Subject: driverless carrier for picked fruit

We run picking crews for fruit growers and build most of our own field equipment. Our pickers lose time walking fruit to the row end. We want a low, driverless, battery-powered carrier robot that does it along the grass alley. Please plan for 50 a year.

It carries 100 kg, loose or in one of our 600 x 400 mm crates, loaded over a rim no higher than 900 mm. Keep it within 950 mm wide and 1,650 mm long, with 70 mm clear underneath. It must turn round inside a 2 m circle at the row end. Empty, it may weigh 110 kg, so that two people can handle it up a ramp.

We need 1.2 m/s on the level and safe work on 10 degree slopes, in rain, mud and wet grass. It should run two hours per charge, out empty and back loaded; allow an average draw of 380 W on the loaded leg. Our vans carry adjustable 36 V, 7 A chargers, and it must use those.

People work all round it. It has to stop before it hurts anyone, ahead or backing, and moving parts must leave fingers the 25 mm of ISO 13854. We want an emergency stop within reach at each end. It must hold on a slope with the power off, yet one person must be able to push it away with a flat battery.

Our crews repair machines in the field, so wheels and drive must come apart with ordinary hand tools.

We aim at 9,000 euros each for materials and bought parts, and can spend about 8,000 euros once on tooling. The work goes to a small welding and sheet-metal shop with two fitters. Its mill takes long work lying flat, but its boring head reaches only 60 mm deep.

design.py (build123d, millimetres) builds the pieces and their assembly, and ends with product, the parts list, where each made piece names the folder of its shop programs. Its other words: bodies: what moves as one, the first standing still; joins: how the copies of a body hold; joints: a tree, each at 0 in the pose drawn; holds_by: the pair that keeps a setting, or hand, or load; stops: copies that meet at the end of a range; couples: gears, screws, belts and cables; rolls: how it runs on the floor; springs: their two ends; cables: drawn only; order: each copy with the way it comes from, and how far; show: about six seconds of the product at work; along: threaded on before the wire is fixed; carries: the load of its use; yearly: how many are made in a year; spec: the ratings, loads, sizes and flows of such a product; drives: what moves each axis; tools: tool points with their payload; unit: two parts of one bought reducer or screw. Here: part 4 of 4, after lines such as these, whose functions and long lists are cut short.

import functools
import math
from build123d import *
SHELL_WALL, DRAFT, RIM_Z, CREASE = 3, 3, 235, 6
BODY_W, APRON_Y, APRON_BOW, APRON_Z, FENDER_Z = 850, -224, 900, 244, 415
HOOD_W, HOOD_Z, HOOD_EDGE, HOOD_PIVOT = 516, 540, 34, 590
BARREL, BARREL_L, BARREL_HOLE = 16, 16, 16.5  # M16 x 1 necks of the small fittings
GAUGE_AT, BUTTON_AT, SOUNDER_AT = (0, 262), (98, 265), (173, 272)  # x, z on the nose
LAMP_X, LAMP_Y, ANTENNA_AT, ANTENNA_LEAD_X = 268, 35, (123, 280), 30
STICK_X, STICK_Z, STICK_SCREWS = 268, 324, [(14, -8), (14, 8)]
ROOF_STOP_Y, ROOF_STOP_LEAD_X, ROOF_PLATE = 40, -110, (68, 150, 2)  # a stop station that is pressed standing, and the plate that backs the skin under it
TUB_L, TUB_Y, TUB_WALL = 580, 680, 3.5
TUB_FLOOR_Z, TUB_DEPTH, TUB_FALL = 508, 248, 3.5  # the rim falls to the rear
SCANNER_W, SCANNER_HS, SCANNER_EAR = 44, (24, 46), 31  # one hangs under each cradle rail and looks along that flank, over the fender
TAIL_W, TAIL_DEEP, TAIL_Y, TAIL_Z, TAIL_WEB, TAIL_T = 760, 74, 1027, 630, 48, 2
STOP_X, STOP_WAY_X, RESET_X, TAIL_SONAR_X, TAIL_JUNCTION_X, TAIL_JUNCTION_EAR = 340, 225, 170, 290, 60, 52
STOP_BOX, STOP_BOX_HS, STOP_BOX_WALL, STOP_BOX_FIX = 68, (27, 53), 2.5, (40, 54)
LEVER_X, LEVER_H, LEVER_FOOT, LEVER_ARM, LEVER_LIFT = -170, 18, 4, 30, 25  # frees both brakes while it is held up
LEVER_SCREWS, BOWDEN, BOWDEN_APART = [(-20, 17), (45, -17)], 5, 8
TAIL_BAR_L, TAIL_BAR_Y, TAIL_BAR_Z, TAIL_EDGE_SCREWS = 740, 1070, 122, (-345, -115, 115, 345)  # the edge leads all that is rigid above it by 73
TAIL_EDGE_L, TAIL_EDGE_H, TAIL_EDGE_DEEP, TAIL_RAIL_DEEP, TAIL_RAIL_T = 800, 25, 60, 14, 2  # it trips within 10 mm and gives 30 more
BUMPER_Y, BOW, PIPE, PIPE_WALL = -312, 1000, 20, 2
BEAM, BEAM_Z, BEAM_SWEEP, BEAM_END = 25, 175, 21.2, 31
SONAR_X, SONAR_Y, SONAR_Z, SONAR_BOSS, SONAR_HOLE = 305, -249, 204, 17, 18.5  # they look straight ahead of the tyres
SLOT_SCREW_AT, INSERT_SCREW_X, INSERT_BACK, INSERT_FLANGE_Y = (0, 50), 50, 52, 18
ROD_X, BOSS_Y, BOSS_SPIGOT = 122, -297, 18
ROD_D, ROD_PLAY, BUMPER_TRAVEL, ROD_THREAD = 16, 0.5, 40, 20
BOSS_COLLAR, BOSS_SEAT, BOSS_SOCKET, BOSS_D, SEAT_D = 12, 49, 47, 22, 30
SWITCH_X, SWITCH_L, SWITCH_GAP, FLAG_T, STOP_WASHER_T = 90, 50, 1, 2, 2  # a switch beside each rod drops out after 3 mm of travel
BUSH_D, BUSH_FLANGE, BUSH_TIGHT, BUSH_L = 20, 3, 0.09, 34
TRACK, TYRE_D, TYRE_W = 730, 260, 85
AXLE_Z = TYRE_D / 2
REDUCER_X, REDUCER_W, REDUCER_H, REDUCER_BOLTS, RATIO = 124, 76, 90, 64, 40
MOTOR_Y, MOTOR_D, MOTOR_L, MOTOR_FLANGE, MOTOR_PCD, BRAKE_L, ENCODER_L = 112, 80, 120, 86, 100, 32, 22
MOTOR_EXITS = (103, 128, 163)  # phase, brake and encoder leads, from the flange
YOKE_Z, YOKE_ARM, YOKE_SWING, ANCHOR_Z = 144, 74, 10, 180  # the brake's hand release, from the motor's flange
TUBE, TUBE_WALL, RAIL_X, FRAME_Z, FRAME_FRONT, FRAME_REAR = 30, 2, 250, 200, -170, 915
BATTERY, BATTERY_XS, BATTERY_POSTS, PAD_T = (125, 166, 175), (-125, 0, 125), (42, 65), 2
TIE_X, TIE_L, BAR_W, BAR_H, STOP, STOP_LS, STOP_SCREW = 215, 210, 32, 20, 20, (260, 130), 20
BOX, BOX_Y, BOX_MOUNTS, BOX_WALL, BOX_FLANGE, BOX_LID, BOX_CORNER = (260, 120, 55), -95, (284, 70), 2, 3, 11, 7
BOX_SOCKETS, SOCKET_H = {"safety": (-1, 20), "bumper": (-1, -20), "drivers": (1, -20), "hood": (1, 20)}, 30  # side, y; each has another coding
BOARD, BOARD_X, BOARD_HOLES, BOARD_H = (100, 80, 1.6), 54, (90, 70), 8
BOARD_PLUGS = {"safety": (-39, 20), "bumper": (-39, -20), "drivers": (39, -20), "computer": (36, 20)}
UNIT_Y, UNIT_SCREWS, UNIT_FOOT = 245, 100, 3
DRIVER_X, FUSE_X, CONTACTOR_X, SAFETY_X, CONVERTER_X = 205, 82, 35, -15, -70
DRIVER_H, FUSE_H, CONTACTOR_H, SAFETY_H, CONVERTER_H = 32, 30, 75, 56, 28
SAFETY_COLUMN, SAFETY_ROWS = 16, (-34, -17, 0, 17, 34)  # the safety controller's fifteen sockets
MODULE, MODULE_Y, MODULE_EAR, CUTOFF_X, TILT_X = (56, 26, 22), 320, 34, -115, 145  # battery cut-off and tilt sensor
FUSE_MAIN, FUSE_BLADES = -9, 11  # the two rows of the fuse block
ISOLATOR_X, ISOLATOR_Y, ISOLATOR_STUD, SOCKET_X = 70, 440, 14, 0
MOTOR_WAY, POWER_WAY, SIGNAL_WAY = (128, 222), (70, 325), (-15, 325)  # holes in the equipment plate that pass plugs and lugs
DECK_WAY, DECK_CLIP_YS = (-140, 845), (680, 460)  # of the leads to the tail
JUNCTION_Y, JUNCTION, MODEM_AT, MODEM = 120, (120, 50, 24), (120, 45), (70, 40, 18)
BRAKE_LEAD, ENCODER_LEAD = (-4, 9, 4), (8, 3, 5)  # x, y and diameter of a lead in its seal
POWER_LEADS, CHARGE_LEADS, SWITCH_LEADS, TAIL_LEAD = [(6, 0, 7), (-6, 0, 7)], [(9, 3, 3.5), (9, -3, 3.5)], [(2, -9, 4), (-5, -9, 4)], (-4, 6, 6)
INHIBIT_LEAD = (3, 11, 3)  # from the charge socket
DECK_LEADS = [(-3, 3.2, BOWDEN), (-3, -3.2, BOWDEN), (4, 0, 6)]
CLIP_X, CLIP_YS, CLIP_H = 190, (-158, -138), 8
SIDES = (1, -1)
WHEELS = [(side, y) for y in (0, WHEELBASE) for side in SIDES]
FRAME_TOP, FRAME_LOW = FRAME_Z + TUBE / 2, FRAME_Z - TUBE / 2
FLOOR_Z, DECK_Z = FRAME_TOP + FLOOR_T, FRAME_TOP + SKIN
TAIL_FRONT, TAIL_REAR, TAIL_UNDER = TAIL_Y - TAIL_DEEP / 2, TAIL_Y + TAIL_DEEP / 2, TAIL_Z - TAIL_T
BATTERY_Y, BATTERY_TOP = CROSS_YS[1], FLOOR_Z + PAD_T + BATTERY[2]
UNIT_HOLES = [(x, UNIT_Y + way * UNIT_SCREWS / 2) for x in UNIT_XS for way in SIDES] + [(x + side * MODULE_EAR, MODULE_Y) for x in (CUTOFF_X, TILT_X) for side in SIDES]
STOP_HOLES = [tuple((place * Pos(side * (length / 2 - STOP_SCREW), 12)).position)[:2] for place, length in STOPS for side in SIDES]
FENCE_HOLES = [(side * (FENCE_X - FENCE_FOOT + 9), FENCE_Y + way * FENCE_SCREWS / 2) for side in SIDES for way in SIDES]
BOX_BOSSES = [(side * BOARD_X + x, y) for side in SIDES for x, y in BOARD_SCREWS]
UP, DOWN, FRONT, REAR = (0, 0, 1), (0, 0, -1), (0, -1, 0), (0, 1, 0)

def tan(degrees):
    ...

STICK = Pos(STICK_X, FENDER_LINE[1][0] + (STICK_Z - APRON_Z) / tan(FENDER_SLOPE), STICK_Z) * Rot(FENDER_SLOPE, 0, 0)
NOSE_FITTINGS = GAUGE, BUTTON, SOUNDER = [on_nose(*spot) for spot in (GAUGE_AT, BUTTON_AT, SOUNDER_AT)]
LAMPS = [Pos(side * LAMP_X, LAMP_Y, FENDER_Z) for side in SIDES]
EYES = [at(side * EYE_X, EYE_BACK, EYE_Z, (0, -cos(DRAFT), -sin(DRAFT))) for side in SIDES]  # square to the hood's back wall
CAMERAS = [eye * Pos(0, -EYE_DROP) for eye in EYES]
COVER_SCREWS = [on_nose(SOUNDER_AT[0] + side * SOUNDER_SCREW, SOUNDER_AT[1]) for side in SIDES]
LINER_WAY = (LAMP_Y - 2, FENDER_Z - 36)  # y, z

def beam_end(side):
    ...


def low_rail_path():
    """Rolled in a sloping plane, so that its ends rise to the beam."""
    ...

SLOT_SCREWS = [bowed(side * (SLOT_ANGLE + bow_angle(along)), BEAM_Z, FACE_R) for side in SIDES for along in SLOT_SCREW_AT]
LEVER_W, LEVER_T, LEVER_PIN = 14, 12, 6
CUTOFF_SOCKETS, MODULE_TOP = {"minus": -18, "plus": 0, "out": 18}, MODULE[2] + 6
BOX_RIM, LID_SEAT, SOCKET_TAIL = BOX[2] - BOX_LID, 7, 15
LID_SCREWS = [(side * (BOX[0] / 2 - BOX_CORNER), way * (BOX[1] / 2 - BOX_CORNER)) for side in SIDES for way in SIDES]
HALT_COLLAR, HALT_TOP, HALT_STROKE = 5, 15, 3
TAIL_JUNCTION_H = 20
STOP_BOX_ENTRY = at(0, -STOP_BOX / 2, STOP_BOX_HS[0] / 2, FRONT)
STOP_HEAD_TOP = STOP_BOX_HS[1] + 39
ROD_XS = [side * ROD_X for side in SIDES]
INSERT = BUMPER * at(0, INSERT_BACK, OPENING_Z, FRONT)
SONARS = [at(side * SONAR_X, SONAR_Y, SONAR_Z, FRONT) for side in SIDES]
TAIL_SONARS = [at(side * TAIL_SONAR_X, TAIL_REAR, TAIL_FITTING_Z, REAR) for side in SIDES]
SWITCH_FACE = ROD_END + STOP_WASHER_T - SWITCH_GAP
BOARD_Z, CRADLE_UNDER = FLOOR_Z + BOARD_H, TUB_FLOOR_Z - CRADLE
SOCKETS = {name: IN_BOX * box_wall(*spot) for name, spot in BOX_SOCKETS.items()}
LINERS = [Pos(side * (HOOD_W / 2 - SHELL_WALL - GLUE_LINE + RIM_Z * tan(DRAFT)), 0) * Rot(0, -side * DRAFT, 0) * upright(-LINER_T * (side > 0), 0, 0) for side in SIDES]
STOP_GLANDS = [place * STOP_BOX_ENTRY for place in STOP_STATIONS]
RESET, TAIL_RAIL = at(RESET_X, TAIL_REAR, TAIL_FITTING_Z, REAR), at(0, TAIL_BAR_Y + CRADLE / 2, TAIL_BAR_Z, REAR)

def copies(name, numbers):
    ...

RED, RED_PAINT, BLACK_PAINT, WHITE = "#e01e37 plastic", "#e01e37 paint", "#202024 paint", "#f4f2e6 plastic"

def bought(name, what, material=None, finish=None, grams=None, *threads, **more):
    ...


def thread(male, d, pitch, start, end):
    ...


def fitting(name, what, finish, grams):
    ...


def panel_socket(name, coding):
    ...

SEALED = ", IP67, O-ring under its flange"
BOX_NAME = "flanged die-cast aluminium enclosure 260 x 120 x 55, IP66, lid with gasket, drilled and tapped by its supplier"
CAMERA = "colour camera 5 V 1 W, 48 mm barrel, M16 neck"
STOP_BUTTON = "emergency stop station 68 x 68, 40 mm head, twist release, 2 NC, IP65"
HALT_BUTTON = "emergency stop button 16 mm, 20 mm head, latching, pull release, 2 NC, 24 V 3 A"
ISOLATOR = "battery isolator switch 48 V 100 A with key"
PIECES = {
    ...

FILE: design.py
    **bought("Battery", "sealed lead battery 12 V 27 Ah, 166 x 125 x 175, M5 terminals under boots", "ABS case", "#4a4d52 plastic", 8200),
    **bought("Computer", "navigation computer 24 V 12 W with inertial sensor, conduction cooled, 85 C at its spreader", "FR4 and aluminium", "dark grey paint", 180),
    **bought("Heat pad", "self-adhesive thermal gap pad 64 x 58 x 1.5, 3 W/m K", "silicone", "grey rubber", 12),
    **bought("Control box", BOX_NAME, "aluminium", "light grey paint", 415, *[thread(False, 3, 0.5, (x, y, BOARD_H), (x, y, BOARD_H - 6)) for x, y in BOX_BOSSES],
             *[thread(False, 4, 0.7, (x, y, BOX_RIM), (x, y, BOX_RIM - 12)) for x, y in LID_SCREWS]), **bought("Box lid", BOX_NAME, "aluminium", "light grey paint", 210),
    **panel_socket("Safety socket", "A-coded, 8 pins, 30 V 2 A"), **panel_socket("Bumper socket", "A-coded, 5 pins, 60 V 4 A"),
    **panel_socket("Driver socket", "B-coded, 5 pins, 60 V 4 A"), **panel_socket("Hood socket", "A-coded, 12 pins, 30 V 1.5 A"),
    **bought("Socket nut", "thin panel nut M16 x 1.5", "nickel brass", "nickel", 2.8, thread(False, 16, 1.5, 0, 3)),
    **bought("Stop box", STOP_BUTTON, "ABS", "grey plastic", 71, thread(False, 20, 1.5, *[(STOP_BOX_ENTRY * Pos(0, 0, z)).position for z in (0, -8)])),
    **bought("Stop button body", STOP_BUTTON, "ABS", "yellow plastic", 54), **bought("Stop button head", STOP_BUTTON, "PA6", "red plastic", 14),
    **bought("Stop gland", "cable gland M20 x 1.5 for 6 to 12 mm, IP68", "PA6", "light grey plastic", 10, thread(True, 20, 1.5, 0, -8)),
    **bought("Isolator", ISOLATOR, "PA6", "black plastic", 130, thread(True, 22, 1.5, 0.5, 16)), **bought("Isolator key", ISOLATOR, "PA6", "red plastic", 10),
    **bought("Switch nut", "thin nut M22 x 1.5, plastic", "PA6", "grey plastic", 3, thread(False, 22, 1.5, 0, 6)),
    **bought("Neck nut", "thin panel nut M16 x 1", "nickel brass", "nickel", 3, thread(False, BARREL, 1, 0, 4)),
    **fitting("Charge socket", "capped charging socket 60 V 7 A, with a switch that the plug opens, M16", "black plastic", 20), **fitting("Camera", CAMERA, "#3a2a40 plastic", 110),
    **bought("Camera lens", CAMERA + SEALED, "glass", "#e6e2ee plastic", 12), **fitting("Side lamp", "LED dome lamp 24 V 1 W, M16 neck", WHITE, 25),
    **fitting("Satellite antenna", "satellite antenna with built-in receiver, 5 V 0.5 W by USB, 98 mm, M16 neck", WHITE, 220), **bought("Radio antenna", "radio stick antenna 868 MHz on a sloping foot with a gasket", "ASA", WHITE, 25),
    **fitting("Battery gauge", "battery gauge, LED bar 24 V 0.3 W with serial input, 52 x 22, M16 neck", "#b8183c plastic", 15),
    **fitting("Halt button", HALT_BUTTON, "#6a1838 plastic", 16), **bought("Halt button head", HALT_BUTTON + SEALED, "PA6", "#8a1430 plastic", 3),
    **fitting("Reset button", "push button 16 mm, momentary, 24 V 3 A", "blue plastic", 16),
    **fitting("Sounder", "piezo sounder 24 V 0.3 W, M16 neck", "black plastic", 10),
    **{name: {"bought": size} for name, size in {
        "Set screw": "ISO4026 M6x12", "Axle screw": "ISO4762 M8x16", "Arm screw": "ISO4762 M8x16", "Stop screw": "ISO4762 M8x20", "Motor screw": "ISO4762 M6x20",
        "Tapping screw": "TAPPING 4.2x16", "Cover screw": "TAPPING 2.9x9.5", "Bracket screw": "ISO7380 M4x25", "Finder screw": "ISO4762 M3x10",
        "Stop box screw": "ISO7380 M4x12", "Stop box nut": "ISO10511 M4", "Tail screw": "ISO7380 M4x12", "Tail nut": "ISO10511 M4", "Rim screw": "ISO7380 M6x12", "Rim nut": "ISO7040 M6",
        "Edge screw": "TAPPING 4.2x16", "Guide screw": "TAPPING 2.9x6.5", "Bearing outer ring": "BEARING 6005", "Bearing inner ring": "BEARING 6005",
        "Clinch nut": "CLINCH M4", "Small screw": "ISO7380 M4x8", "Panel screw": "ISO7380 M6x16", "Tie rod": f"ROD M6x{TIE_L}", "Box screw": "ISO7380 M6x16",
        "Lid screw": "ISO7380 M4x16", "Scanner screw": "ISO7380 M4x16", "Roof stop screw": "ISO7380 M4x16", "Board screw": "ISO4762 M3x6", "Brass insert": "INSERT M6x12", "Antenna nut": "ISO10511 M3", "Tub screw": "ISO7380 M8x25"}.items()},
    **bought("Antenna screw", "ISO7380 M3x12", finish="blackened steel"), **bought("Bumper screw", "ISO7380 M8x60", finish="zinc steel"),
}

WHEEL_NAMES = ["front left wheel", "front right wheel", "rear left wheel", "rear right wheel"]
AXLES = copies("Front axle", 2) + copies("Rear axle", 2)
SIDE_NAMES = ["left", "right"]


def share(name, k, count):
    """The copies that belong to wheel or side k, where each has that many."""
    return copies(name, range(k * count + 1, (k + 1) * count + 1))


def each(k, *names):
    return [f"{name}-{k + 1}" for name in names]


BUMPER_COPIES = [
    *each(0, "Bumper beam", "Bumper hoop", "Bumper plate", "Low rail", "Safety edge", "Sensor insert", "Range finder", "Range finder foot", "Range finder lamp", "Bumper junction", "Lead sleeve",
          "Left sensor bracket", "Right sensor bracket"),
    *[c for k in (0, 1) for c in each(k, "Boss doubler", "Rod boss", "Beam plug", "Pipe plug", "Ultrasonic sensor", "Sensor nut", "Finder screw", "Guide rod", "Bumper screw", "Stop washer", "Switch flag", "Stop screw")],
    *copies("Tapping screw", 2), *copies("Small rivet nut", 4), *copies("Bracket screw", 4)]
BODIES = {
    "frame": copies("Side rail", 2),
    **{name: [AXLES[k], *each(k, "Long key", "Short key", "Sprocket", "Set screw", "Axle circlip", "Wheel hub", "Rim half", "Inner rim half", "Tyre", "Inner tube", "Wheel nut"),
              *share("Bearing inner ring", k, 2), *share("Rim screw", k, 4), *share("Rim nut", k, 4), *share("Wheel screw", k, 4),
              *([f"Long key-{k + 5}", *each(k, "Reducer output", "Axle washer", "Axle screw")] if k < 2 else [])] for k, name in enumerate(WHEEL_NAMES)},
    **{f"{name} rotor": each(k, "Motor rotor", "Brake disc", "Encoder disc", "Reducer input") for k, name in enumerate(SIDE_NAMES)},
    **{f"{name} brake release": each(k, "Brake yoke") for k, name in enumerate(SIDE_NAMES)},
    **{f"{name} stop button": each(k, "Stop button head") for k, name in enumerate(SIDE_NAMES)},
    "bumper": BUMPER_COPIES, "nose stop button": ["Halt button head-1"], "roof stop button": ["Stop button head-3"], "release lever": ["Release lever-1"]}
PLATE_ENTRIES = [*copies("Motor entry", 2), "Power entry-1", "Signal entry-1"]
PLATE_FIXINGS = range(len(FENCE_HOLES) + 1, len(FENCE_HOLES + UNIT_HOLES + STOP_HOLES) + 1)


def joined(how, piece, *others):
    return [[other, piece, how] for other in others]


# Welds are fillets, MIG on steel and TIG on the bumper. Cups, feet, cowl and liners are solvent bonded to the shell; what else is glued comes self-adhesive or takes contact cement.
# Tube plugs are ribbed and clinch parts knurled; both are drawn plain
JOINS = [
    *[j for k in (0, 1) for j in [
        *joined("weld", f"Side rail-{k + 1}", "Front member-1", "Battery member-1", *copies("Cross member", 2), *each(k, "Outrigger", "Bumper horn", "Tail hanger"),
                *[c for name in ("Bearing plate", "Inner bearing plate", "Mount tab") for c in copies(name, (k + 1, k + 3))]),
        *joined("crimp", f"Side rail-{k + 1}", *share("Rivet nut", k, 3), *share("Rivet nut", k + 3, 2), *copies("Rivet nut", range(11 + 4 * k, 15 + 4 * k)), *share("Large rivet nut", k, 2)),
        *joined("press", f"Side rail-{k + 1}", *copies("Frame plug", (k + 1, k + 3))), [f"Frame plug-{k + 5}", f"Outrigger-{k + 1}", "press"],
        *joined("crimp", f"Outrigger-{k + 1}", *share("Large rivet nut", k + 4, 2)), [f"Guard foot-{k + 1}", "Guard bar-1", "weld"],
        [f"Torque lug-{k + 1}", "Front member-1", "weld"], [f"Rivet nut-{k + 19}", "Battery member-1", "crimp"],
        [f"Tail hanger-{k + 1}", "Tail bar-1", "weld"], [f"Tail plug-{k + 1}", "Tail bar-1", "press"], *joined("crimp", f"Tail post-{k + 1}", *share("Rivet nut", k + 10, 2)),
        [f"Guide bush-{k + 1}", "Front member-1", "press"], [f"Guide bush-{k + 3}", "Battery member-1", "press"],
        [f"Long stop pad-{k + 1}", f"Long battery stop-{k + 1}", "glue"], [f"Short stop pad-{k + 1}", f"Short battery stop-{k + 1}", "glue"],
        *joined("weld", f"Boss doubler-{k + 1}", "Bumper plate-1", f"Rod boss-{k + 1}"),
        *joined("weld", f"Cradle rail-{k + 1}", *copies("Cradle bar", 3), *share("Cradle post", k, 2), f"Tail post-{k + 1}"), *joined("crimp", f"Cradle rail-{k + 1}", *share("Large rivet nut", k + 2, 2), *share("Small rivet nut", k + 2, 2)),
        *joined("press", f"Cradle rail-{k + 1}", *copies("Cradle plug", (k + 1, k + 3))), *joined("press", f"Chain guard-{k + 1}", *share("Clinch nut", k, 2)),
        [f"Brass insert-{k + 1}", f"Front foot-{k + 1}", "press"], [f"Brass insert-{k + 3}", f"Rear foot-{k + 1}", "press"]]],  # the inserts are melted in
    *[j for k in range(1, 5) for j in ([f"Cradle foot-{k}", f"Cradle post-{k}", "weld"], [f"Circlip-{k}", f"Guide bush-{k}", "snap"], [f"Small rivet nut-{k}", "Bumper beam-1", "crimp"])],
    *[j for k, name in enumerate(AXLES) for j in (*joined("press", f"Axle housing-{k + 1}", *share("Bearing outer ring", k, 2), f"Axle seal-{k + 1}"),
                                                  *joined("press", name, *share("Bearing inner ring", k, 2)), [f"Axle circlip-{k + 1}", name, "snap"])],
    *joined("weld", "Bumper beam-1", "Bumper hoop-1", "Bumper plate-1", "Low rail-1"), *joined("weld", "Bumper plate-1", "Bumper hoop-1", "Low rail-1"),
    *joined("press", "Bumper beam-1", *copies("Beam plug", 2)), *joined("press", "Low rail-1", *copies("Pipe plug", 2)), ["Safety edge-1", "Bumper beam-1", "glue"],
    *joined("glue", "Equipment plate-1", *copies("Cable clip", 4)), *joined("glue", "Rear deck-1", *copies("Cable clip", (5, 6))), *joined("snap", "Tail panel-1", *copies("Grommet", (3, 4))),
    *[[f"Grommet-{k + 1}", f"Wheel well liner-{k + 1}", "snap"] for k in (0, 1)], ["Deck entry-1", "Rear deck-1", "snap"], ["Antenna grommet-1", "Shell-1", "snap"], ["Roof bush-1", "Shell-1", "glue"],
    *joined("press", "Equipment plate-1", *copies("Clinch nut", PLATE_FIXINGS)), *joined("snap", "Equipment plate-1", *PLATE_ENTRIES),
    ["Clamp pad-1", "Battery clamp-1", "glue"], ["Battery pad-1", "Equipment plate-1", "glue"], ["Heat pad-1", "Control box-1", "glue"],
    *joined("glue", "Shell-1", "Left eye cup-1", "Right eye cup-1", *copies("Front foot", 2), *copies("Rear foot", 2), *copies("Wheel well liner", 2), *each(0, "Vent cowl", "Hood junction", "Radio modem"))]


# ---- Order of assembly
# Wheel nuts take 70 N m and housing bolts 10; each screw in metal that has no serrated or nylon-ring nut takes thread locker. The wheel bearings are sealed (2RS).
# A chain is tensioned from outside: slacken three bolts of an axle housing and turn it with a hook spanner, the rear one first.
# Each side rail is welded up with its four bearing plates first. It is then 1085 x 130 x 40, and lies flat on the mill, where both axle seats are bored in one set-up.
#   The two sides are welded to the cross members in a jig, on a mandrel through each axle line. Each axle has its own pair of plates, so no fit spans the frame.
# The bush seats in the frame and the rods' sockets in the bumper are cut after welding, each pair in one set-up.
# The hood sheds rain and its liners stop the tyres' spray; air enters under its rim and leaves under the cowl. What is electric under it is sealed itself.
# The leads are plugged in from below, and their seals pushed home, before the belly tray goes on. For service the shell lifts off after four bolts, and the tray drops after eight screws.
def put(names, way=None, travel=None, **more):
    return {"put": [names] if isinstance(names, str) else names, **({"from": list(way), "travel": travel} if way else {}), **more}


def group(name, steps, way=None, travel=None, **more):
    return [{"group": name, "steps": steps}, put("@" + name, way, travel, **more)]


def way_of(place, sign=1):
    return tuple(Plane(place).z_dir * sign)

def axle_steps(k):
    out, inward = (WHEELS[k][0], 0, 0), (-WHEELS[k][0], 0, 0)
    outer, inner = [each(n, "Bearing outer ring", "Bearing inner ring") for n in (2 * k, 2 * k + 1)]
    return [*group(f"{WHEEL_NAMES[k]} axle", [put(f"Axle housing-{k + 1}"), put(outer, out, 30), put(f"Axle seal-{k + 1}", out, 20), put(AXLES[k], out, 250),
                                             put(inner, inward, 120), put(f"Axle circlip-{k + 1}", inward, 120)], out, 200),
            put(share("Housing bolt", k, 3), out, 60), put(each(k, "Long key", "Short key"), UP, 20), put(f"Sprocket-{k + 1}", inward, 120), put(f"Set screw-{k + 1}", UP, 40)]


def drive_steps(k):
    inward = (-SIDES[k], 0, 0)
    return [put(f"Long key-{k + 5}", UP, 20), *group(f"{SIDE_NAMES[k]} drive", [
        put(each(k, "Reducer case", "Reducer output", "Reducer input")),
        put(each(k, "Motor housing", "Motor stator", "Motor rotor", "Brake body", "Brake disc", "Brake yoke", "Brake anchor", "Encoder case", "Encoder disc"), REAR, 50),
        put(share("Motor screw", k, 4), REAR, 40), put(f"Torque arm-{k + 1}", inward, 30), put(share("Arm screw", k, 4), inward, 30)], path=[[85 * inward[0], 0, 0], [0, 0, -150]]),
        put(f"Axle washer-{k + 1}", inward, 20), put(f"Axle screw-{k + 1}", inward, 30), put(f"Torque bolt-{k + 1}", inward, 40), put(f"Torque nut-{k + 1}", (SIDES[k], 0, 0), 30),
        put(f"Chain-{k + 1}", in_place="threaded")]


def wheel_steps(k):
    out, inward = (WHEELS[k][0], 0, 0), (-WHEELS[k][0], 0, 0)
    return [put(f"Wheel hub-{k + 1}", out, 100), put(f"Wheel nut-{k + 1}", out, 50),
            *group(WHEEL_NAMES[k], [put(f"Inner rim half-{k + 1}"), put(each(k, "Tyre", "Inner tube"), out, 100), put(f"Rim half-{k + 1}", out, 60),
                                    put(share("Rim screw", k, 4), out, 60), put(share("Rim nut", k, 4), inward, 50)], out, 100),
            put(share("Wheel screw", k, 4), out, 60)]


def side_steps(k):
    return [put(f"Side rail-{k + 1}"), put([c for name in ("Bearing plate", "Inner bearing plate") for c in copies(name, (k + 1, k + 3))], DOWN, 60)]


FRAME_STEPS = [
    *group("left side", side_steps(0)), put(["Front member-1", "Battery member-1", *copies("Cross member", 2)], (-1, 0, 0), 50), *group("right side", side_steps(1), (-1, 0, 0), 50),
    put(copies("Outrigger", 2), UP, 50), put(copies("Bumper horn", 2) + copies("Tail hanger", 2), DOWN, 60),
    put("Tail bar-1", REAR, 30), put(copies("Torque lug", 2) + copies("Mount tab", 4), UP, 90),
    put(copies("Rivet nut", (*range(1, 11), 19, 20)) + copies("Large rivet nut", (*range(1, 5), *range(9, 13))), UP, 30), put(copies("Rivet nut", range(11, 19)), DOWN, 30),
    put(copies("Frame plug", 2) + copies("Guide bush", 2), FRONT, 50), put(copies("Frame plug", (3, 4)) + copies("Guide bush", (3, 4)), REAR, 50),
    put(copies("Circlip", 2), REAR, 20), put(copies("Circlip", (3, 4)), FRONT, 20),
    *[put([f"Frame plug-{k + 5}", f"Tail plug-{k + 1}"], (side, 0, 0), 30) for k, side in enumerate(SIDES)],
    put(copies("Bumper switch", 2), REAR, 60), put(copies("Bumper switch nut", 2), REAR, 20), put(copies("Bumper switch nut", (3, 4)), FRONT, 30),
    put("Tail edge rail-1", REAR, 30), put(copies("Edge screw", 4), REAR, 40), put("Tail edge-1", REAR, 30)]
BUMPER_STEPS = [
    put("Bumper beam-1"), put("Bumper hoop-1", UP, 50), put("Bumper plate-1", REAR, 50), put("Low rail-1", DOWN, 50), put(copies("Boss doubler", 2), REAR, 30), put(copies("Rod boss", 2), REAR, 30),
    *[step for k, side in enumerate(SIDES) for step in [
        put(f"Beam plug-{k + 1}", way_of(beam_end(side)), 30), put(f"Pipe plug-{k + 1}", path=[list(low_rail_path() % k * (2 * k - 1) * 8.5), [-20 * side, 0, -30]]),
        *[put(f"Small rivet nut-{n + 1}", way_of(SLOT_SCREWS[n], -1), 20) for n in (2 * k, 2 * k + 1)],
        put(f"{SIDE_NAMES[k].title()} sensor bracket-1", REAR, 30),
        *[put(f"Bracket screw-{n + 1}", way_of(SLOT_SCREWS[n], -1), 30) for n in (2 * k, 2 * k + 1)],
        put(f"Ultrasonic sensor-{k + 1}", way_of(SONARS[k]), 70), put(f"Sensor nut-{k + 1}", way_of(SONARS[k], -1), 30)]],
    put("Lead sleeve-1", FRONT, 40), put("Safety edge-1", FRONT, 40),
    *group("sensor insert", [put("Sensor insert-1"), put(each(0, "Range finder", "Range finder foot", "Range finder lamp"), FRONT, 60), put(copies("Finder screw", 2), REAR, 20)], REAR, 40),
    put("Bumper junction-1", REAR, 40), put(copies("Tapping screw", 2), REAR, 60),
    put(copies("Guide rod", 2), REAR, 60), put(copies("Bumper screw", 2), FRONT, 90), put(copies("Bumper spring", 2), REAR, 380)]
BOX_STEPS = [
    put("Control box-1"), put(["Safety socket-1", "Bumper socket-1"], (-1, 0, 0), 30), put(copies("Socket nut", 2), (1, 0, 0), 20),
    put(["Driver socket-1", "Hood socket-1"], (1, 0, 0), 30), put(copies("Socket nut", (3, 4)), (-1, 0, 0), 20)]
PLATE_STEPS = [
    put("Equipment plate-1"), put(copies("Clinch nut", PLATE_FIXINGS), DOWN, 20), put(copies("Cable clip", 4), UP, 20),
    put(copies("Motor driver", 2) + each(0, "Fuse holder", "Contactor", "Safety controller", "Converter", "Battery cutoff", "Tilt sensor") + copies("Long battery stop", 2) + copies("Short battery stop", 2), UP, 40),
    put(copies("Small screw", PLATE_FIXINGS), UP, 100), put(copies("Long stop pad", 2) + copies("Short stop pad", 2), UP, 30), put("Battery pad-1", UP, 40),
    *group("control box", BOX_STEPS, UP, 40), put(copies("Box screw", 4), UP, 70), put(copies("Flange nut", 4), DOWN, 30), put("Heat pad-1", UP, 60), put(["Control board-1", "Computer-1"], path=[[0, 0, 2], [0, 0, 80]]),
    put(copies("Board screw", 8), UP, 70), put("Box lid-1", UP, 30), put(copies("Lid screw", 4), UP, 30)]
DECK_STEPS = [
    put("Rear deck-1"), put("Charge socket-1", UP, 30), put(["Neck nut-9", "Isolator-1", *copies("Cable clip", (5, 6))], DOWN, 30),
    put("Switch nut-1", UP, 30), put("Isolator key-1", UP, 30, turn={"at": [ISOLATOR_X, ISOLATOR_Y, FRAME_TOP], "axis": list(UP), "angle": 90})]
SHELL_STEPS = [
    put("Shell-1"), put(["Left eye cup-1", "Right eye cup-1"], way_of(EYES[0], -1), 80), put(copies("Front foot", 2) + copies("Rear foot", 2), DOWN, 120), put(["Hood junction-1", "Radio modem-1"], DOWN, 330),
    *[step for k, side in enumerate(SIDES) for step in group(f"{SIDE_NAMES[k]} liner", [put(f"Wheel well liner-{k + 1}"), put(f"Grommet-{k + 1}", way_of(LINERS[k]), 20)], path=[[-20 * side, 0, 0], [0, 0, -220]])],
    put("Vent cowl-1", (0, 1, 1), 30), put("Antenna grommet-1", UP, 20), put("Roof bush-1", UP, 20), put(copies("Brass insert", 4), DOWN, 30), put(copies("Rubber mount", 4), DOWN, 30),
    *[put(each(k, "Camera", "Camera lens"), way_of(EYES[k]), 90) for k in (0, 1)], put(copies("Neck nut", (7, 8)), way_of(EYES[0], -1), 30),
    put(copies("Side lamp", 2) + ["Satellite antenna-1"], UP, 30), put(copies("Neck nut", (4, 5, 6)), DOWN, 30),
    *[step for k, names in enumerate((["Battery gauge-1"], each(0, "Halt button", "Halt button head"), ["Sounder-1"])) for step in [
        put(names, way_of(NOSE_FITTINGS[k]), 30), put(f"Neck nut-{k + 1}", way_of(NOSE_FITTINGS[k], -1), 30)]],
    put("Sounder cover-1", way_of(SOUNDER), 30), *[put(f"Cover screw-{k + 1}", way_of(place, -1), 20) for k, place in enumerate(COVER_SCREWS)],
    put("Radio antenna-1", way_of(STICK), 30), put(copies("Antenna screw", 2), way_of(STICK), 30), put(copies("Antenna nut", 2), way_of(STICK, -1), 20),
    *group("roof stop box", [put("Stop box-3"), put("Stop gland-3", way_of(STOP_GLANDS[2]), 20)], UP, 40), put("Roof stop plate-1", DOWN, 30),
    put(copies("Roof stop screw", 2), UP, 40), put(copies("Stop box nut", (5, 6)), DOWN, 30), put(each(2, "Stop button body", "Stop button head"), UP, 40)]
CRADLE_STEPS = [
    put("Cradle rail-1"), put(copies("Cradle bar", 3), (-1, 0, 0), 40), put("Cradle rail-2", (-1, 0, 0), 40), put(copies("Cradle post", 4), DOWN, 40), put(copies("Cradle foot", 4), DOWN, 30),
    put(copies("Tail post", 2) + copies("Large rivet nut", range(5, 9)), UP, 30), put(copies("Cradle plug", 2), REAR, 30), put(copies("Cradle plug", (3, 4)) + copies("Rivet nut", range(21, 25)), FRONT, 30),
    put(copies("Small rivet nut", range(5, 9)), DOWN, 30), put(copies("Side scanner", 2), DOWN, 30), put(copies("Scanner screw", 4), DOWN, 60)]
TAIL_STEPS = [
    put("Tail panel-1"), put(copies("Grommet", (3, 4)), UP, 20), put(["Reset button-1", *copies("Ultrasonic sensor", (3, 4))], REAR, 40), put(["Neck nut-10", *copies("Sensor nut", (3, 4))], path=[[0, -25, 0], [0, 0, -50]]),
    put("Tail junction-1", DOWN, 50), put(copies("Tail screw", 2), UP, 20), put(each(0, "Release lever base", "Release lever"), UP, 20), put(copies("Tail screw", (3, 4)), UP, 50), put(copies("Tail nut", 4), DOWN, 50),
    *[step for k, name in enumerate(SIDE_NAMES) for step in group(f"{name} stop box", [put(f"Stop box-{k + 1}"), put(f"Stop gland-{k + 1}", way_of(STOP_GLANDS[k]), 20)], UP, 40)],
    put(copies("Stop box screw", 4), UP, 40), put(copies("Stop box nut", 4), DOWN, 50), *[put(each(k, "Stop button body", "Stop button head"), UP, 40) for k in (0, 1)]]
TRAY_STEPS = [
    put("Belly tray-1"), put(copies("Chain guide", 2), UP, 120),
    *[step for k in (0, 1) for step in group(f"{SIDE_NAMES[k]} chain guard", [put(f"Chain guard-{k + 1}"), put(share("Clinch nut", k, 2), UP, 20)], UP, 120)],
    put(copies("Small screw", 4) + copies("Guide screw", 6), DOWN, 20)]
ORDER = [
    *FRAME_STEPS, *[step for k in range(4) for step in axle_steps(k)], *[step for k in (0, 1) for step in drive_steps(k)],
    *group("bumper", BUMPER_STEPS, FRONT, 300), put(copies("Stop washer", 2), REAR, 20), put(copies("Switch flag", 2), REAR, 20), put(copies("Stop screw", 2), REAR, 30),
    *group("equipment plate", PLATE_STEPS, UP, 50), *group("rear deck", DECK_STEPS, UP, 80), put(copies("Panel screw", 10), UP, 30),
    *group("guard bar", [put("Guard bar-1"), put(copies("Guard foot", 2), DOWN, 30)], UP, 50), put(copies("Guard bolt", 4), UP, 40),
    *group("cradle", CRADLE_STEPS, UP, 50), put(copies("Cradle bolt", 4), UP, 40), *group("tail panel", TAIL_STEPS, UP, 60), put(copies("Panel screw", range(19, 23)), FRONT, 30),
    put([*PLATE_ENTRIES, "Deck entry-1"], UP, 20), *group("belly tray", TRAY_STEPS, DOWN, 130), put(copies("Panel screw", range(11, 19)), DOWN, 30),
    *[step for k in range(4) for step in wheel_steps(k)],
    *[put(name, UP, 100) for name in copies("Battery", 3)], put(copies("Tie rod", 2), UP, 30),
    *group("battery clamp", [put("Battery clamp-1"), put("Clamp pad-1", DOWN, 10)], UP, 30), put(copies("Tie nut", 2), UP, 30),
    put("Tub-1", UP, 50), put(copies("Tub sleeve", 4), UP, 20), put(copies("Tub washer", 4), UP, 20), put(copies("Tub screw", 4), UP, 40),
    *group("shell", SHELL_STEPS, UP, 250), put(copies("Shell bolt", 4), DOWN, 30)]


# ---- Harness
def cable(d, colour, *corners, body="frame", bend=3.4):
    """A cable along these corners, bent at so many diameters."""
    points = [Vector(p) for p in corners]
    ways = [(b - a).normalized() for a, b in zip(points, points[1:])]
    through = [(points[0], ways[0])]
    for point, before, after in zip(points[1:], ways, ways[1:]):
        reach = bend * d * tan(before.get_angle(after) / 2)
        through += [(point - before * reach, before), (point + after * reach, after)]
    through.append((points[-1], ways[-1]))
    through = [(p, way) for k, (p, way) in enumerate(through) if k == 0 or (p - through[k - 1][0]).length > 0.5]
    return {"d": d, "finish": f"{colour} rubber", "through": [[body, list(p), list(way)] for p, way in through]}


def arch(d, colour, start, end, top, **more):
    """A cable that rises from one terminal and comes down on another."""
    return cable(d, colour, start, (*start[:2], top), (*end[:2], top), end, **more)


def slack(*runs):
    """One cable that is free between its runs on several bodies."""
    return {**runs[0], "through": [point for run in runs for point in run["through"]]}


def terminal(x, high, dx=0, dy=0):
    return x + dx, UNIT_Y + dy, FLOOR_Z + high


def driver(side, row, dy):
    """A socket in a driver's outer (1) or inner (-1) row."""
    return terminal(side * (DRIVER_X + 15 * row), DRIVER_H, 0, dy)


def safety(column, row):
    """A socket of the safety controller; row 0 is the front one."""
    return terminal(SAFETY_X, SAFETY_H, column * SAFETY_COLUMN, SAFETY_ROWS[row])


def cutoff(socket):
    return CUTOFF_X + CUTOFF_SOCKETS[socket], MODULE_Y, FLOOR_Z + MODULE_TOP


def post(k, side, dx=0, dy=0, up=4):
    return BATTERY_XS[k] + side * BATTERY_POSTS[0] + dx, BATTERY_Y + BATTERY_POSTS[1] + dy, BATTERY_TOP + up


def in_seal(way, lead, side=1):
    return side * (way[0] + lead[0]), way[1] + lead[1]


def through_way(start, top, spot, low):
    """From a terminal, up and over, and down through a seal of the equipment plate."""
    return [start, (*start[:2], top), (*spot, top), (*spot, low)]


def up_to_deck(x, low, end):
    """Under the cross member, and up to a fitting in the deck."""
    return [(x, ISOLATOR_Y, low), (x, ISOLATOR_Y, end)]


def out_of(place, *depths):
    """Points behind a fitting, on its axis."""
    return [tuple((place * Pos(0, 0, -depth)).position) for depth in depths]


def board_plug(name):
    x, y = BOARD_PLUGS[name]
    return x - BOARD_X, BOX_Y + y, BOARD_Z + BOARD[2] + 4


def at_socket(name, out):
    return out_of(SOCKETS[name], -out)[0]


def into_tail_junction(dx, dy, low):
    return [(TAIL_JUNCTION_X + dx, TAIL_Y + dy, z) for z in (low, TAIL_UNDER - TAIL_JUNCTION_H)]


def bumper_lead(side, *corners):
    """From the bumper's junction, in a slack loop, to the clips on the equipment plate."""
    x = side * CLIP_X
    return slack(cable(6, "black", (side * 36, BUMPER_PLUG_Y, 141), (side * 80, BUMPER_PLUG_Y, 141), (side * 170, -256, 141), (side * 170, -256, 170), body="bumper"),
                 cable(6, "black", (x, -176, FLOOR_Z + CLIP_H), *corners))


def release_cable(k):
    """The wire runs from a brake's yoke to the lever; its sleeve ends on the anchor and under the lever's foot."""
    x, y, lever_x, lever_y = SIDES[k] * (REDUCER_X - YOKE_ARM), MOTOR_Y + YOKE_Z + 1.5, LEVER_X + LEVER_ARM, TAIL_Y + SIDES[k] * BOWDEN_APART / 2
    way = in_seal(DECK_WAY, DECK_LEADS[k])
    return slack(cable(BOWDEN, "black", (x, y, AXLE_Z), (x, y + 3, AXLE_Z), body=f"{SIDE_NAMES[k]} brake release"),
                 cable(BOWDEN, "black", (x, MOTOR_Y + ANCHOR_Z - 3, AXLE_Z), (x, 330, AXLE_Z), (way[0] + 6 * SIDES[k], 720, AXLE_Z), (*way, AXLE_Z), (*way, 350), (lever_x, lever_y, 490), (lever_x, lever_y, TAIL_Z + LEVER_FOOT), bend=12),
                 cable(BOWDEN, "black", *[(lever_x, lever_y, TAIL_Z + LEVER_H - LEVER_T / 2 - below) for below in (2, 0)], body="release lever"))


def into_junction(x):
    return [(x, 60, JUNCTION_Z), (x, JUNCTION_Y - JUNCTION[1] / 2, JUNCTION_Z)]


SOCKET_Z, JUNCTION_Z, TAIL_LEAD_Z = FLOOR_Z + SOCKET_H, HOOD_Z - SHELL_WALL - JUNCTION[2] / 2, 588
BUMPER_PLUG_Y, TRUNK_X = BUMPER_Y + INSERT_FLANGE_Y + 10, DECK_WAY[0] + DECK_LEADS[2][0]
# 36 V, 60 A: three batteries in series -> 60 A fuse -> isolator -> contactor -> both motor drivers (10 mm2; 49 A with both motors at full power).
#   Both poles have their own leads; the frame carries no current.
# 36 V, 7 A: charge socket -> 10 A fuse -> main fuse, and back from the right driver's minus stud (1.5 mm2). It charges with the isolator off.
#   The plug opens a switch in the socket, and the safety controller then holds the drives off and the brakes on until it is pulled and the reset is pressed.
# 24 V, 5 A: contactor's input -> 5 A fuse -> battery cut-off -> converter -> safety controller -> contactor coil, both brakes (0.6 A each), switches, sensors, scanners,
#   and the control board, which passes it on to the computer, lamps, gauge and sounder.
# 5 V: the control board's regulator -> its processor and CAN link; the hood's junction -> cameras, satellite receiver and radio modem, all on USB to the computer.
# Batteries: out empty and back loaded it takes 300 W on average (380 loaded), so two hours use four fifths of the 20.5 Ah that they give at that rate. The computer sends it home at 30%.
#   After five minutes under 35 V (1.94 V a cell) the cut-off drops the 24 V, and with it the contactor; 0.2 mA is all that then flows until they are charged.
# The computer's 12 W go through its spreader and a pad into the aluminium box, and on into the equipment plate: 15 K in all, so 60 C with 45 C under the hood.
# Each driver (50 A; the motor takes 25 A rated and 49 A at its peak) has its motor's phases and Hall sensors (4 mm2) and its encoder.
#   1.8 N m x 40 x 0.85 is 61 N m a side, 120 at the peak. Loaded, a turn on the spot takes 69 to 88 (grip 0.6 to 0.8) for some seconds, and 114 on a 12 degree slope.
#   In straight travel the drivers hold 80, so that it can't rear.
# The board sends speeds to the left driver over CAN, and that passes them on to the right one.
# Into the safety controller: both tail stop buttons, the rear edge, the rear sonars, both side scanners and the reset (tail lead); the nose's and the roof's stop buttons (two channels each, on leads of their own);
#   the front edge and the range finder's field outputs (left bumper lead); both bumper switches; the tilt sensor; the charge socket's switch; each driver's speed output;
#   the contactor's mirror contact; the board's watchdog (box lead), which hands the controller's own 24 V test pulses back only while the processor runs.
# Out of it, each on two channels: both drivers' safe torque off, both brake coils, the contactor's coil and its precharge. A trip cuts all of them, so the brakes close
#   whatever the drivers and their bus do; a welded contactor bars the reset.
# The controller trips above these speeds, and on more than 12 degrees. Stops are loaded and downhill on wet grass (grip 0.3), with 64 ms until the brakes bite:
#   slope            ahead             0.7 m field broken   backing, or a corner in a turn   the board's ramp
#   to 5 degrees     1.4 m/s, 0.56 m   0.25 m/s, 31 mm      0.2 m/s, 22 mm                   1 m/s2
#   to 12 degrees    0.8 m/s, 0.43 m   0.15 m/s, 23 mm      0.15 m/s, 23 mm                  0.5 m/s2
#   there is room    0.7 m             37 mm of bumper      30 mm of rear edge
# Anything in the range finder's 2 m field or the front sonars' lanes slows it to nine tenths of the creep limit. From 1.36 m/s that takes 0.9 m, and 0.27 m for 0.2 s of delay,
#   of the 1.3 m between the fields. Both are measured from the bumper's face.
# The rear sonars bar backing. Each side scanner's field reaches 0.7 m out from the whole flank, past all that nose and tail sweep (0.6 m), and takes in the bay ahead of the rear tyre:
#   anything in either bars every turn tighter than a row's steering, and trips the controller in one.
# With no power at all, the lever on the tail frees both brakes through two Bowden cables, and the robot can be pushed.
CABLES = [
    *[cable(7, "red", post(k, 1, 8), post(k + 1, -1, -8)) for k in (0, 1)],
    cable(7, "red", post(2, 1, 0, 8), post(2, 1, 0, 40), (FUSE_X + FUSE_MAIN, UNIT_Y - 32, BATTERY_TOP + 4), terminal(FUSE_X, FUSE_H, FUSE_MAIN, -32)),
    *[cable(7, "red", *through_way(start, top, in_seal(POWER_WAY, lead), 135), *up_to_deck(ISOLATOR_X + side * ISOLATOR_STUD, 135, FRAME_TOP - 48))
      for side, lead, start, top in zip(SIDES, POWER_LEADS, (terminal(FUSE_X, FUSE_H, FUSE_MAIN, 32), terminal(CONTACTOR_X, CONTACTOR_H, 4, 17)), (290, 330))],
    *[arch(7, "red", terminal(CONTACTOR_X, CONTACTOR_H, 4 * side, -17), driver(side, 1, -15), 365) for side in SIDES],
    cable(7, "black", post(0, -1, 0, 8), post(0, -1, 0, 40), (-DRIVER_X + 10, UNIT_Y - 20, BATTERY_TOP + 4), (-DRIVER_X - 15, UNIT_Y + 8, BATTERY_TOP + 4), driver(-1, 1, 8)),
    arch(7, "black", post(0, -1, 0, 0, 8), driver(1, 1, 8), 440),
    arch(4, "red", terminal(CONTACTOR_X, CONTACTOR_H, -4, 17), terminal(FUSE_X, FUSE_H, FUSE_BLADES, -26), 315),
    cable(4, "red", terminal(FUSE_X, FUSE_H, FUSE_BLADES, -38), (FUSE_X + FUSE_BLADES, UNIT_Y - 38, 345), (60, 238, 345), (*cutoff("plus")[:2], 345), cutoff("plus")),
    arch(4, "black", driver(-1, -1, 38), cutoff("minus"), 285),
    arch(5, "grey", cutoff("out"), terminal(CONVERTER_X, CONVERTER_H, 0, 33), 275),
    arch(4, "yellow", (TILT_X, MODULE_Y, FLOOR_Z + MODULE_TOP), safety(1, 1), 336),
    arch(4, "grey", terminal(CONVERTER_X, CONVERTER_H, 0, -33), safety(-1, 1), 295),
    arch(4, "yellow", safety(1, 0), terminal(CONTACTOR_X, CONTACTOR_H - 6, -15), 305),
    *[cable(3.5, colour, *through_way(start, 355, in_seal(SIGNAL_WAY, lead), low), *up_to_deck(SOCKET_X + lead[1], low, DECK_Z - BARREL_L))
      for colour, start, lead, low in zip(("red", "black"), (terminal(FUSE_X, FUSE_H, FUSE_BLADES, 36), driver(-1, 1, 20)), CHARGE_LEADS, (164, 157))],
    cable(3, "yellow", *through_way(safety(0, 3), 328, in_seal(SIGNAL_WAY, INHIBIT_LEAD), 172), (SOCKET_X, ISOLATOR_Y - 5, 172), (SOCKET_X, ISOLATOR_Y - 5, DECK_Z - BARREL_L)),
    *[lead for side, switch_lead in zip(SIDES, SWITCH_LEADS) for x in [side * REDUCER_X] for lead in (  # phases, brake, encoder, safe torque off, bumper switch
        arch(10, "orange", (x, MOTOR_Y + MOTOR_EXITS[0], AXLE_Z + 46), driver(side, -1, -30), 290, bend=3.2),
        cable(4, "yellow", *through_way(safety(side, 3), 320, in_seal(MOTOR_WAY, BRAKE_LEAD, side), 205), (x, MOTOR_Y + MOTOR_EXITS[1], 185), (x, MOTOR_Y + MOTOR_EXITS[1], AXLE_Z + 41)),
        cable(5, "grey", *through_way(driver(side, -1, 0), 275, in_seal(MOTOR_WAY, ENCODER_LEAD, side), 190), (x, MOTOR_Y + MOTOR_EXITS[2], 190), (x, MOTOR_Y + MOTOR_EXITS[2], AXLE_Z + 29)),
        arch(5, "yellow", safety(side, 2), driver(side, -1, 20), 380),
        cable(4, "yellow", *through_way(safety(side, 4), 300, in_seal(SIGNAL_WAY, switch_lead), 170), (side * 50, 200, 170), (side * 50, 20, 170), (side * SWITCH_X, 20, FRAME_Z), (side * SWITCH_X, SWITCH_FACE - SWITCH_L, FRAME_Z)))],
    arch(5, "violet", driver(1, 1, 35), driver(-1, 1, 35), 415),
    cable(5, "violet", driver(1, 1, -35), (DRIVER_X + 15, UNIT_Y - 35, 272), (DRIVER_X + 20, 0, 272), at_socket("drivers", 90), at_socket("drivers", 4)),
    cable(7, "grey", safety(-1, 0), (*safety(-1, 0)[:2], 335), (-228, 180, 335), (-228, 20, 335), (-228, -20, SOCKET_Z), at_socket("safety", 98), at_socket("safety", 4)),
    *[cable(4, "grey", at_socket(name, -SOCKET_TAIL), (*board_plug(name)[:2], SOCKET_Z), board_plug(name)) for name in ("safety", "bumper", "drivers")],
    cable(4, "grey", at_socket("hood", -SOCKET_TAIL), (BOARD_X + 48, BOX_Y + BOX_SOCKETS["hood"][1], SOCKET_Z)),
    arch(4, "grey", board_plug("computer"), (BOARD_X - 42, board_plug("computer")[1], BOARD_Z + BOARD[2]), SOCKET_Z + 15),
    cable(7, "black", (40, JUNCTION_Y, JUNCTION_Z - JUNCTION[2] / 2), (40, JUNCTION_Y, 465), (-190, 70, 455), (-190, -20, 440), (130, -45, 440), (195, -75, 345), at_socket("hood", 65), at_socket("hood", 4)),  # its loop lets the shell rise until a hand can unplug it
    *[cable(4, "black", *out_of(place, BARREL_L, 50), (side * 140, JUNCTION_Y - 12, JUNCTION_Z), (side * JUNCTION[0] / 2, JUNCTION_Y - 12, JUNCTION_Z)) for side, place in zip(SIDES, CAMERAS)],
    *[cable(3, "black", *out_of(place, BARREL_L, 36), (side * 228, LAMP_Y, LINER_WAY[1]), (side * 228, LAMP_Y, 440), (side * 160, JUNCTION_Y + 12, JUNCTION_Z), (side * JUNCTION[0] / 2, JUNCTION_Y + 12, JUNCTION_Z))
      for side, place in zip(SIDES, LAMPS)],
    cable(3, "grey", (ANTENNA_AT[0] - 49, ANTENNA_AT[1], HOOD_Z + 42), (ANTENNA_AT[0] - 56, ANTENNA_AT[1], HOOD_Z + 42), (ANTENNA_LEAD_X, ANTENNA_AT[1], HOOD_Z + 12), (ANTENNA_LEAD_X, ANTENNA_AT[1], JUNCTION_Z),
          (ANTENNA_LEAD_X, JUNCTION_Y + JUNCTION[1] / 2, JUNCTION_Z)),
    cable(3, "black", *out_of(STICK, 0, 30), (STICK_X + 6, LAMP_Y - 4, LINER_WAY[1]), (222, LAMP_Y - 4, LINER_WAY[1]), (222, LAMP_Y - 4, 470),
          (185, MODEM_AT[1], JUNCTION_Z), (MODEM_AT[0] + MODEM[0] / 2, MODEM_AT[1], JUNCTION_Z)),  # 50 ohm coax
    cable(3, "grey", (MODEM_AT[0] - MODEM[0] / 2, MODEM_AT[1], JUNCTION_Z), (45, MODEM_AT[1], JUNCTION_Z), into_junction(45)[1]),
    *[cable(3, "black", *out_of(place, BARREL_L, 30), (x, y, 350), (0.7 * x, -105, 470), *into_junction(30 * k)) for k, (place, x, y) in enumerate(((GAUGE, 0, -170), (SOUNDER, 160, -150)))],
    cable(4, "yellow", *out_of(BUTTON, BARREL_L, 32), (BUTTON_AT[0], -166, 350), (70, -105, 460), (190, 20, 470), (190, 170, 470), (*safety(0, 2)[:2], 470), safety(0, 2)),  # the nose's stop button, with a loop like the hood's
    cable(6, "yellow", *out_of(STOP_GLANDS[2], 8, -32), (ROOF_STOP_LEAD_X + 22, ROOF_STOP_Y, HOOD_Z + 21), (ROOF_STOP_LEAD_X, ROOF_STOP_Y, HOOD_Z + 21), (ROOF_STOP_LEAD_X, ROOF_STOP_Y, 490), (ROOF_STOP_LEAD_X, 280, 490),
          (10, 280, 490), (10, 188, 490), (-60, 188, 490), (-60, 188, 350), (*safety(0, 1)[:2], 350), safety(0, 1), bend=3),  # the roof's stop button, with a loop too
    cable(3, "black", (0, BUMPER_Y - BEAM + PIPE / 2, BEAM_Z), (0, BUMPER_Y + INSERT_FLANGE_Y, BEAM_Z), body="bumper"),
    cable(3, "black", *out_of(INSERT, -4, 14), (0, BUMPER_Y + INSERT_BACK + 14, 160), (0, BUMPER_PLUG_Y + 10, 160), body="bumper"),
    *[cable(3, "black", *out_of(place, 22, 34), (side * SONAR_X, SONAR_Y + 34, 155), (side * 290, -246, 155), (side * 200, -270, 155), (side * 80, BUMPER_PLUG_Y, 155), (side * 36, BUMPER_PLUG_Y, 155), body="bumper") for side, place in zip(SIDES, SONARS)],
    bumper_lead(-1, (-CLIP_X, -112, FLOOR_Z + CLIP_H), at_socket("bumper", 28), at_socket("bumper", 4)),
    bumper_lead(1, (CLIP_X, -112, FLOOR_Z + CLIP_H), (234, -60, 235), (234, 10, 335), (234, 180, 335), (*safety(0, 0)[:2], 335), safety(0, 0)),
    cable(6, "yellow", *through_way(safety(0, 4), 315, in_seal(SIGNAL_WAY, TAIL_LEAD), 150), (-45, 400, 150), (DECK_WAY[0], DECK_CLIP_YS[1] - 25, FRAME_TOP - CLIP_H), (DECK_WAY[0], DECK_CLIP_YS[0] + 25, FRAME_TOP - CLIP_H),
          (TRUNK_X, DECK_WAY[1] - 45, 175), (TRUNK_X, DECK_WAY[1], 175), (TRUNK_X, DECK_WAY[1], 350), (TRUNK_X + 8, TAIL_Y, 490), (TRUNK_X + 8, TAIL_Y, 560), *into_tail_junction(0, 0, 560)),
    *[lead for side, gland, sonar in zip(SIDES, STOP_GLANDS, TAIL_SONARS) for lead in (
        cable(6, "yellow", *out_of(gland, 8, STOP_WAY_X - 1 - STOP_X + STOP_BOX / 2), (side * (STOP_WAY_X - 1), TAIL_Y, TAIL_LEAD_Z), (side * 185, TAIL_Y - 11, TAIL_LEAD_Z), *into_tail_junction(20 * side, -11, TAIL_LEAD_Z), bend=3),
        cable(3, "black", *out_of(sonar, 22, 36), (side * 250, TAIL_Y + 11, TAIL_LEAD_Z), *into_tail_junction(20 * side, 11, TAIL_LEAD_Z)))],
    cable(3, "black", *out_of(RESET, BARREL_L, TAIL_DEEP / 2), (135, TAIL_Y, TAIL_LEAD_Z), *into_tail_junction(32, 0, TAIL_LEAD_Z)),
    *[cable(4, "yellow", (side * (RAIL_X - SCANNER_W / 2), TUB_Y, 470), (side * 212, TUB_Y, 470), (side * 212, 720, 470), (side * 235, 800, 480), (side * 235, TAIL_Y - 11, 480), (side * 235, TAIL_Y - 11, 545),
            *into_tail_junction(8 * side, -11, 545)) for side in SIDES],  # the side scanners' leads are tied along the cradle
    cable(3, "black", (-262, TAIL_BAR_Y + 40, TAIL_BAR_Z + TAIL_EDGE_H / 2), (-262, TAIL_BAR_Y + 40, 150), (-262, 950, 180), (-230, 930, 230), (-230, 880, 230), (-230, 880, 475), (-230, 1005, 475), (-230, 1005, 572),
          (0, 1005, 572), *into_tail_junction(-32, 0, 572)),  # the rear edge's lead is tied along hanger and cradle
    *[release_cable(k) for k in (0, 1)]]

PAYLOAD_KG, MOTOR_RPM = 100, 4000
product = {
    "name": "Orchard crate carrier robot", "yearly": 50, "pieces": PIECES, "bodies": BODIES, "joins": JOINS,
    "joints": [
        *[{"name": name, "type": "hinge", "on": "frame", "moves": name, "at": [side * TRACK / 2, y, AXLE_Z], "axis": [1, 0, 0]} for name, (side, y) in zip(WHEEL_NAMES, WHEELS)],
        *[{"name": f"{name} rotor", "type": "hinge", "on": "frame", "moves": f"{name} rotor", "at": [side * REDUCER_X, MOTOR_Y, AXLE_Z], "axis": [0, side, 0]} for name, side in zip(SIDE_NAMES, SIDES)],
        {"name": "bumper", "type": "slide", "on": "frame", "moves": "bumper", "at": [ROD_X, FRAME_FRONT, FRAME_Z], "axis": list(REAR), "range": [0, BUMPER_TRAVEL]},
        *[{"name": f"{name} stop button", "type": "slide", "on": "frame", "moves": f"{name} stop button", "at": [side * STOP_X, TAIL_Y, TAIL_Z + STOP_HEAD_TOP], "axis": list(DOWN), "range": [0, 5],
           "holds_by": each(k, "Stop button body", "Stop button head")} for k, (name, side) in enumerate(zip(SIDE_NAMES, SIDES))],
        {"name": "nose stop button", "type": "slide", "on": "frame", "moves": "nose stop button", "at": list(out_of(BUTTON, -HALT_TOP)[0]), "axis": list(way_of(BUTTON, -1)), "range": [0, HALT_STROKE],
         "holds_by": each(0, "Halt button", "Halt button head")},
        {"name": "roof stop button", "type": "slide", "on": "frame", "moves": "roof stop button", "at": [0, ROOF_STOP_Y, HOOD_Z + STOP_HEAD_TOP], "axis": list(DOWN), "range": [0, 5],
         "holds_by": each(2, "Stop button body", "Stop button head")},
        {"name": "release lever", "type": "hinge", "on": "frame", "moves": "release lever", "at": [LEVER_X, TAIL_Y, TAIL_Z + LEVER_H], "axis": list(FRONT), "range": [0, LEVER_LIFT], "holds_by": "hand"},
        *[{"name": f"{name} brake release", "type": "hinge", "on": "frame", "moves": f"{name} brake release", "at": [side * REDUCER_X, MOTOR_Y + YOKE_Z, AXLE_Z], "axis": [0, 0, -side], "range": [0, YOKE_SWING]}
          for name, side in zip(SIDE_NAMES, SIDES)]],
    "stops": [{"joint": "bumper", "at": 0, "between": ["Stop washer-1", "Guide bush-3"]}, {"joint": "bumper", "at": BUMPER_TRAVEL, "between": ["Rod boss-1", "Guide bush-1"]},
              *[{"joint": "release lever", "at": end, "between": ["Release lever-1", "Release lever base-1"]} for end in (0, LEVER_LIFT)]],

    "couples": [
        *[{"follows": WHEEL_NAMES[k + 2], "drive": WHEEL_NAMES[k], "between": [f"Sprocket-{k + 3}", f"Sprocket-{k + 1}"], "belt": f"Chain-{k + 1}"} for k in (0, 1)],
        *[{"follows": f"{name} rotor", "drive": WHEEL_NAMES[k], "ratio": RATIO, "between": each(k, "Reducer input", "Reducer output"), "unit": True} for k, name in enumerate(SIDE_NAMES)],
        *[{"follows": f"{name} brake release", "drive": "release lever", "ratio": YOKE_SWING / LEVER_LIFT, "cable": True} for name in SIDE_NAMES]],
    "drives": [{"joint": WHEEL_NAMES[k], "by": each(k, "Motor stator", "Motor rotor"), "rated": 61, "peak": 120, "speed": MOTOR_RPM / RATIO * 6, "brake": True} for k in (0, 1)],
    "springs": [{"copy": f"Bumper spring-{k + 1}", "from": ["bumper", [x, BOSS_Y + BOSS_SEAT, FRAME_Z]], "to": ["frame", [x, FRAME_FRONT - BUSH_FLANGE, FRAME_Z]]} for k, x in enumerate(ROD_XS)],
    "rolls": {"along": list(FRONT), "wheels": [[name, f"Tyre-{k + 1}"] for k, name in enumerate(WHEEL_NAMES)]},
    "tools": [{"on": "Tub-1", "at": [0, TUB_Y, TUB_FLOOR_Z + TUB_DEPTH / 2], "payload_kg": PAYLOAD_KG}],
    "carries": [{"on": ["Tub-1"], "newtons": round(9.81 * PAYLOAD_KG)}],
    "cables": CABLES, "order": ORDER,
    "show": [{"light": True, "seconds": 0.3}, {"move": {"roll": 1400}, "seconds": 2}, {"move": {"roll": 1400 + BUMPER_TRAVEL, "bumper": BUMPER_TRAVEL}, "seconds": 0.4},
             {"move": {"roll": 1400, "bumper": 0}, "seconds": 0.3}, {"move": {"roll": 1000}, "seconds": 1.6, "steady": True}, {"move": {"left stop button": 5}, "seconds": 0.3},
             {"move": {"release lever": LEVER_LIFT}, "seconds": 0.4}, {"move": {"roll": 850}, "seconds": 0.7}, {"move": {"release lever": 0}, "seconds": 0.3}],
    "spec": {"grams": 95000, "size": [BODY_W, None, None], "volts": 36, "watts": 380, "run_hours": 2},
}
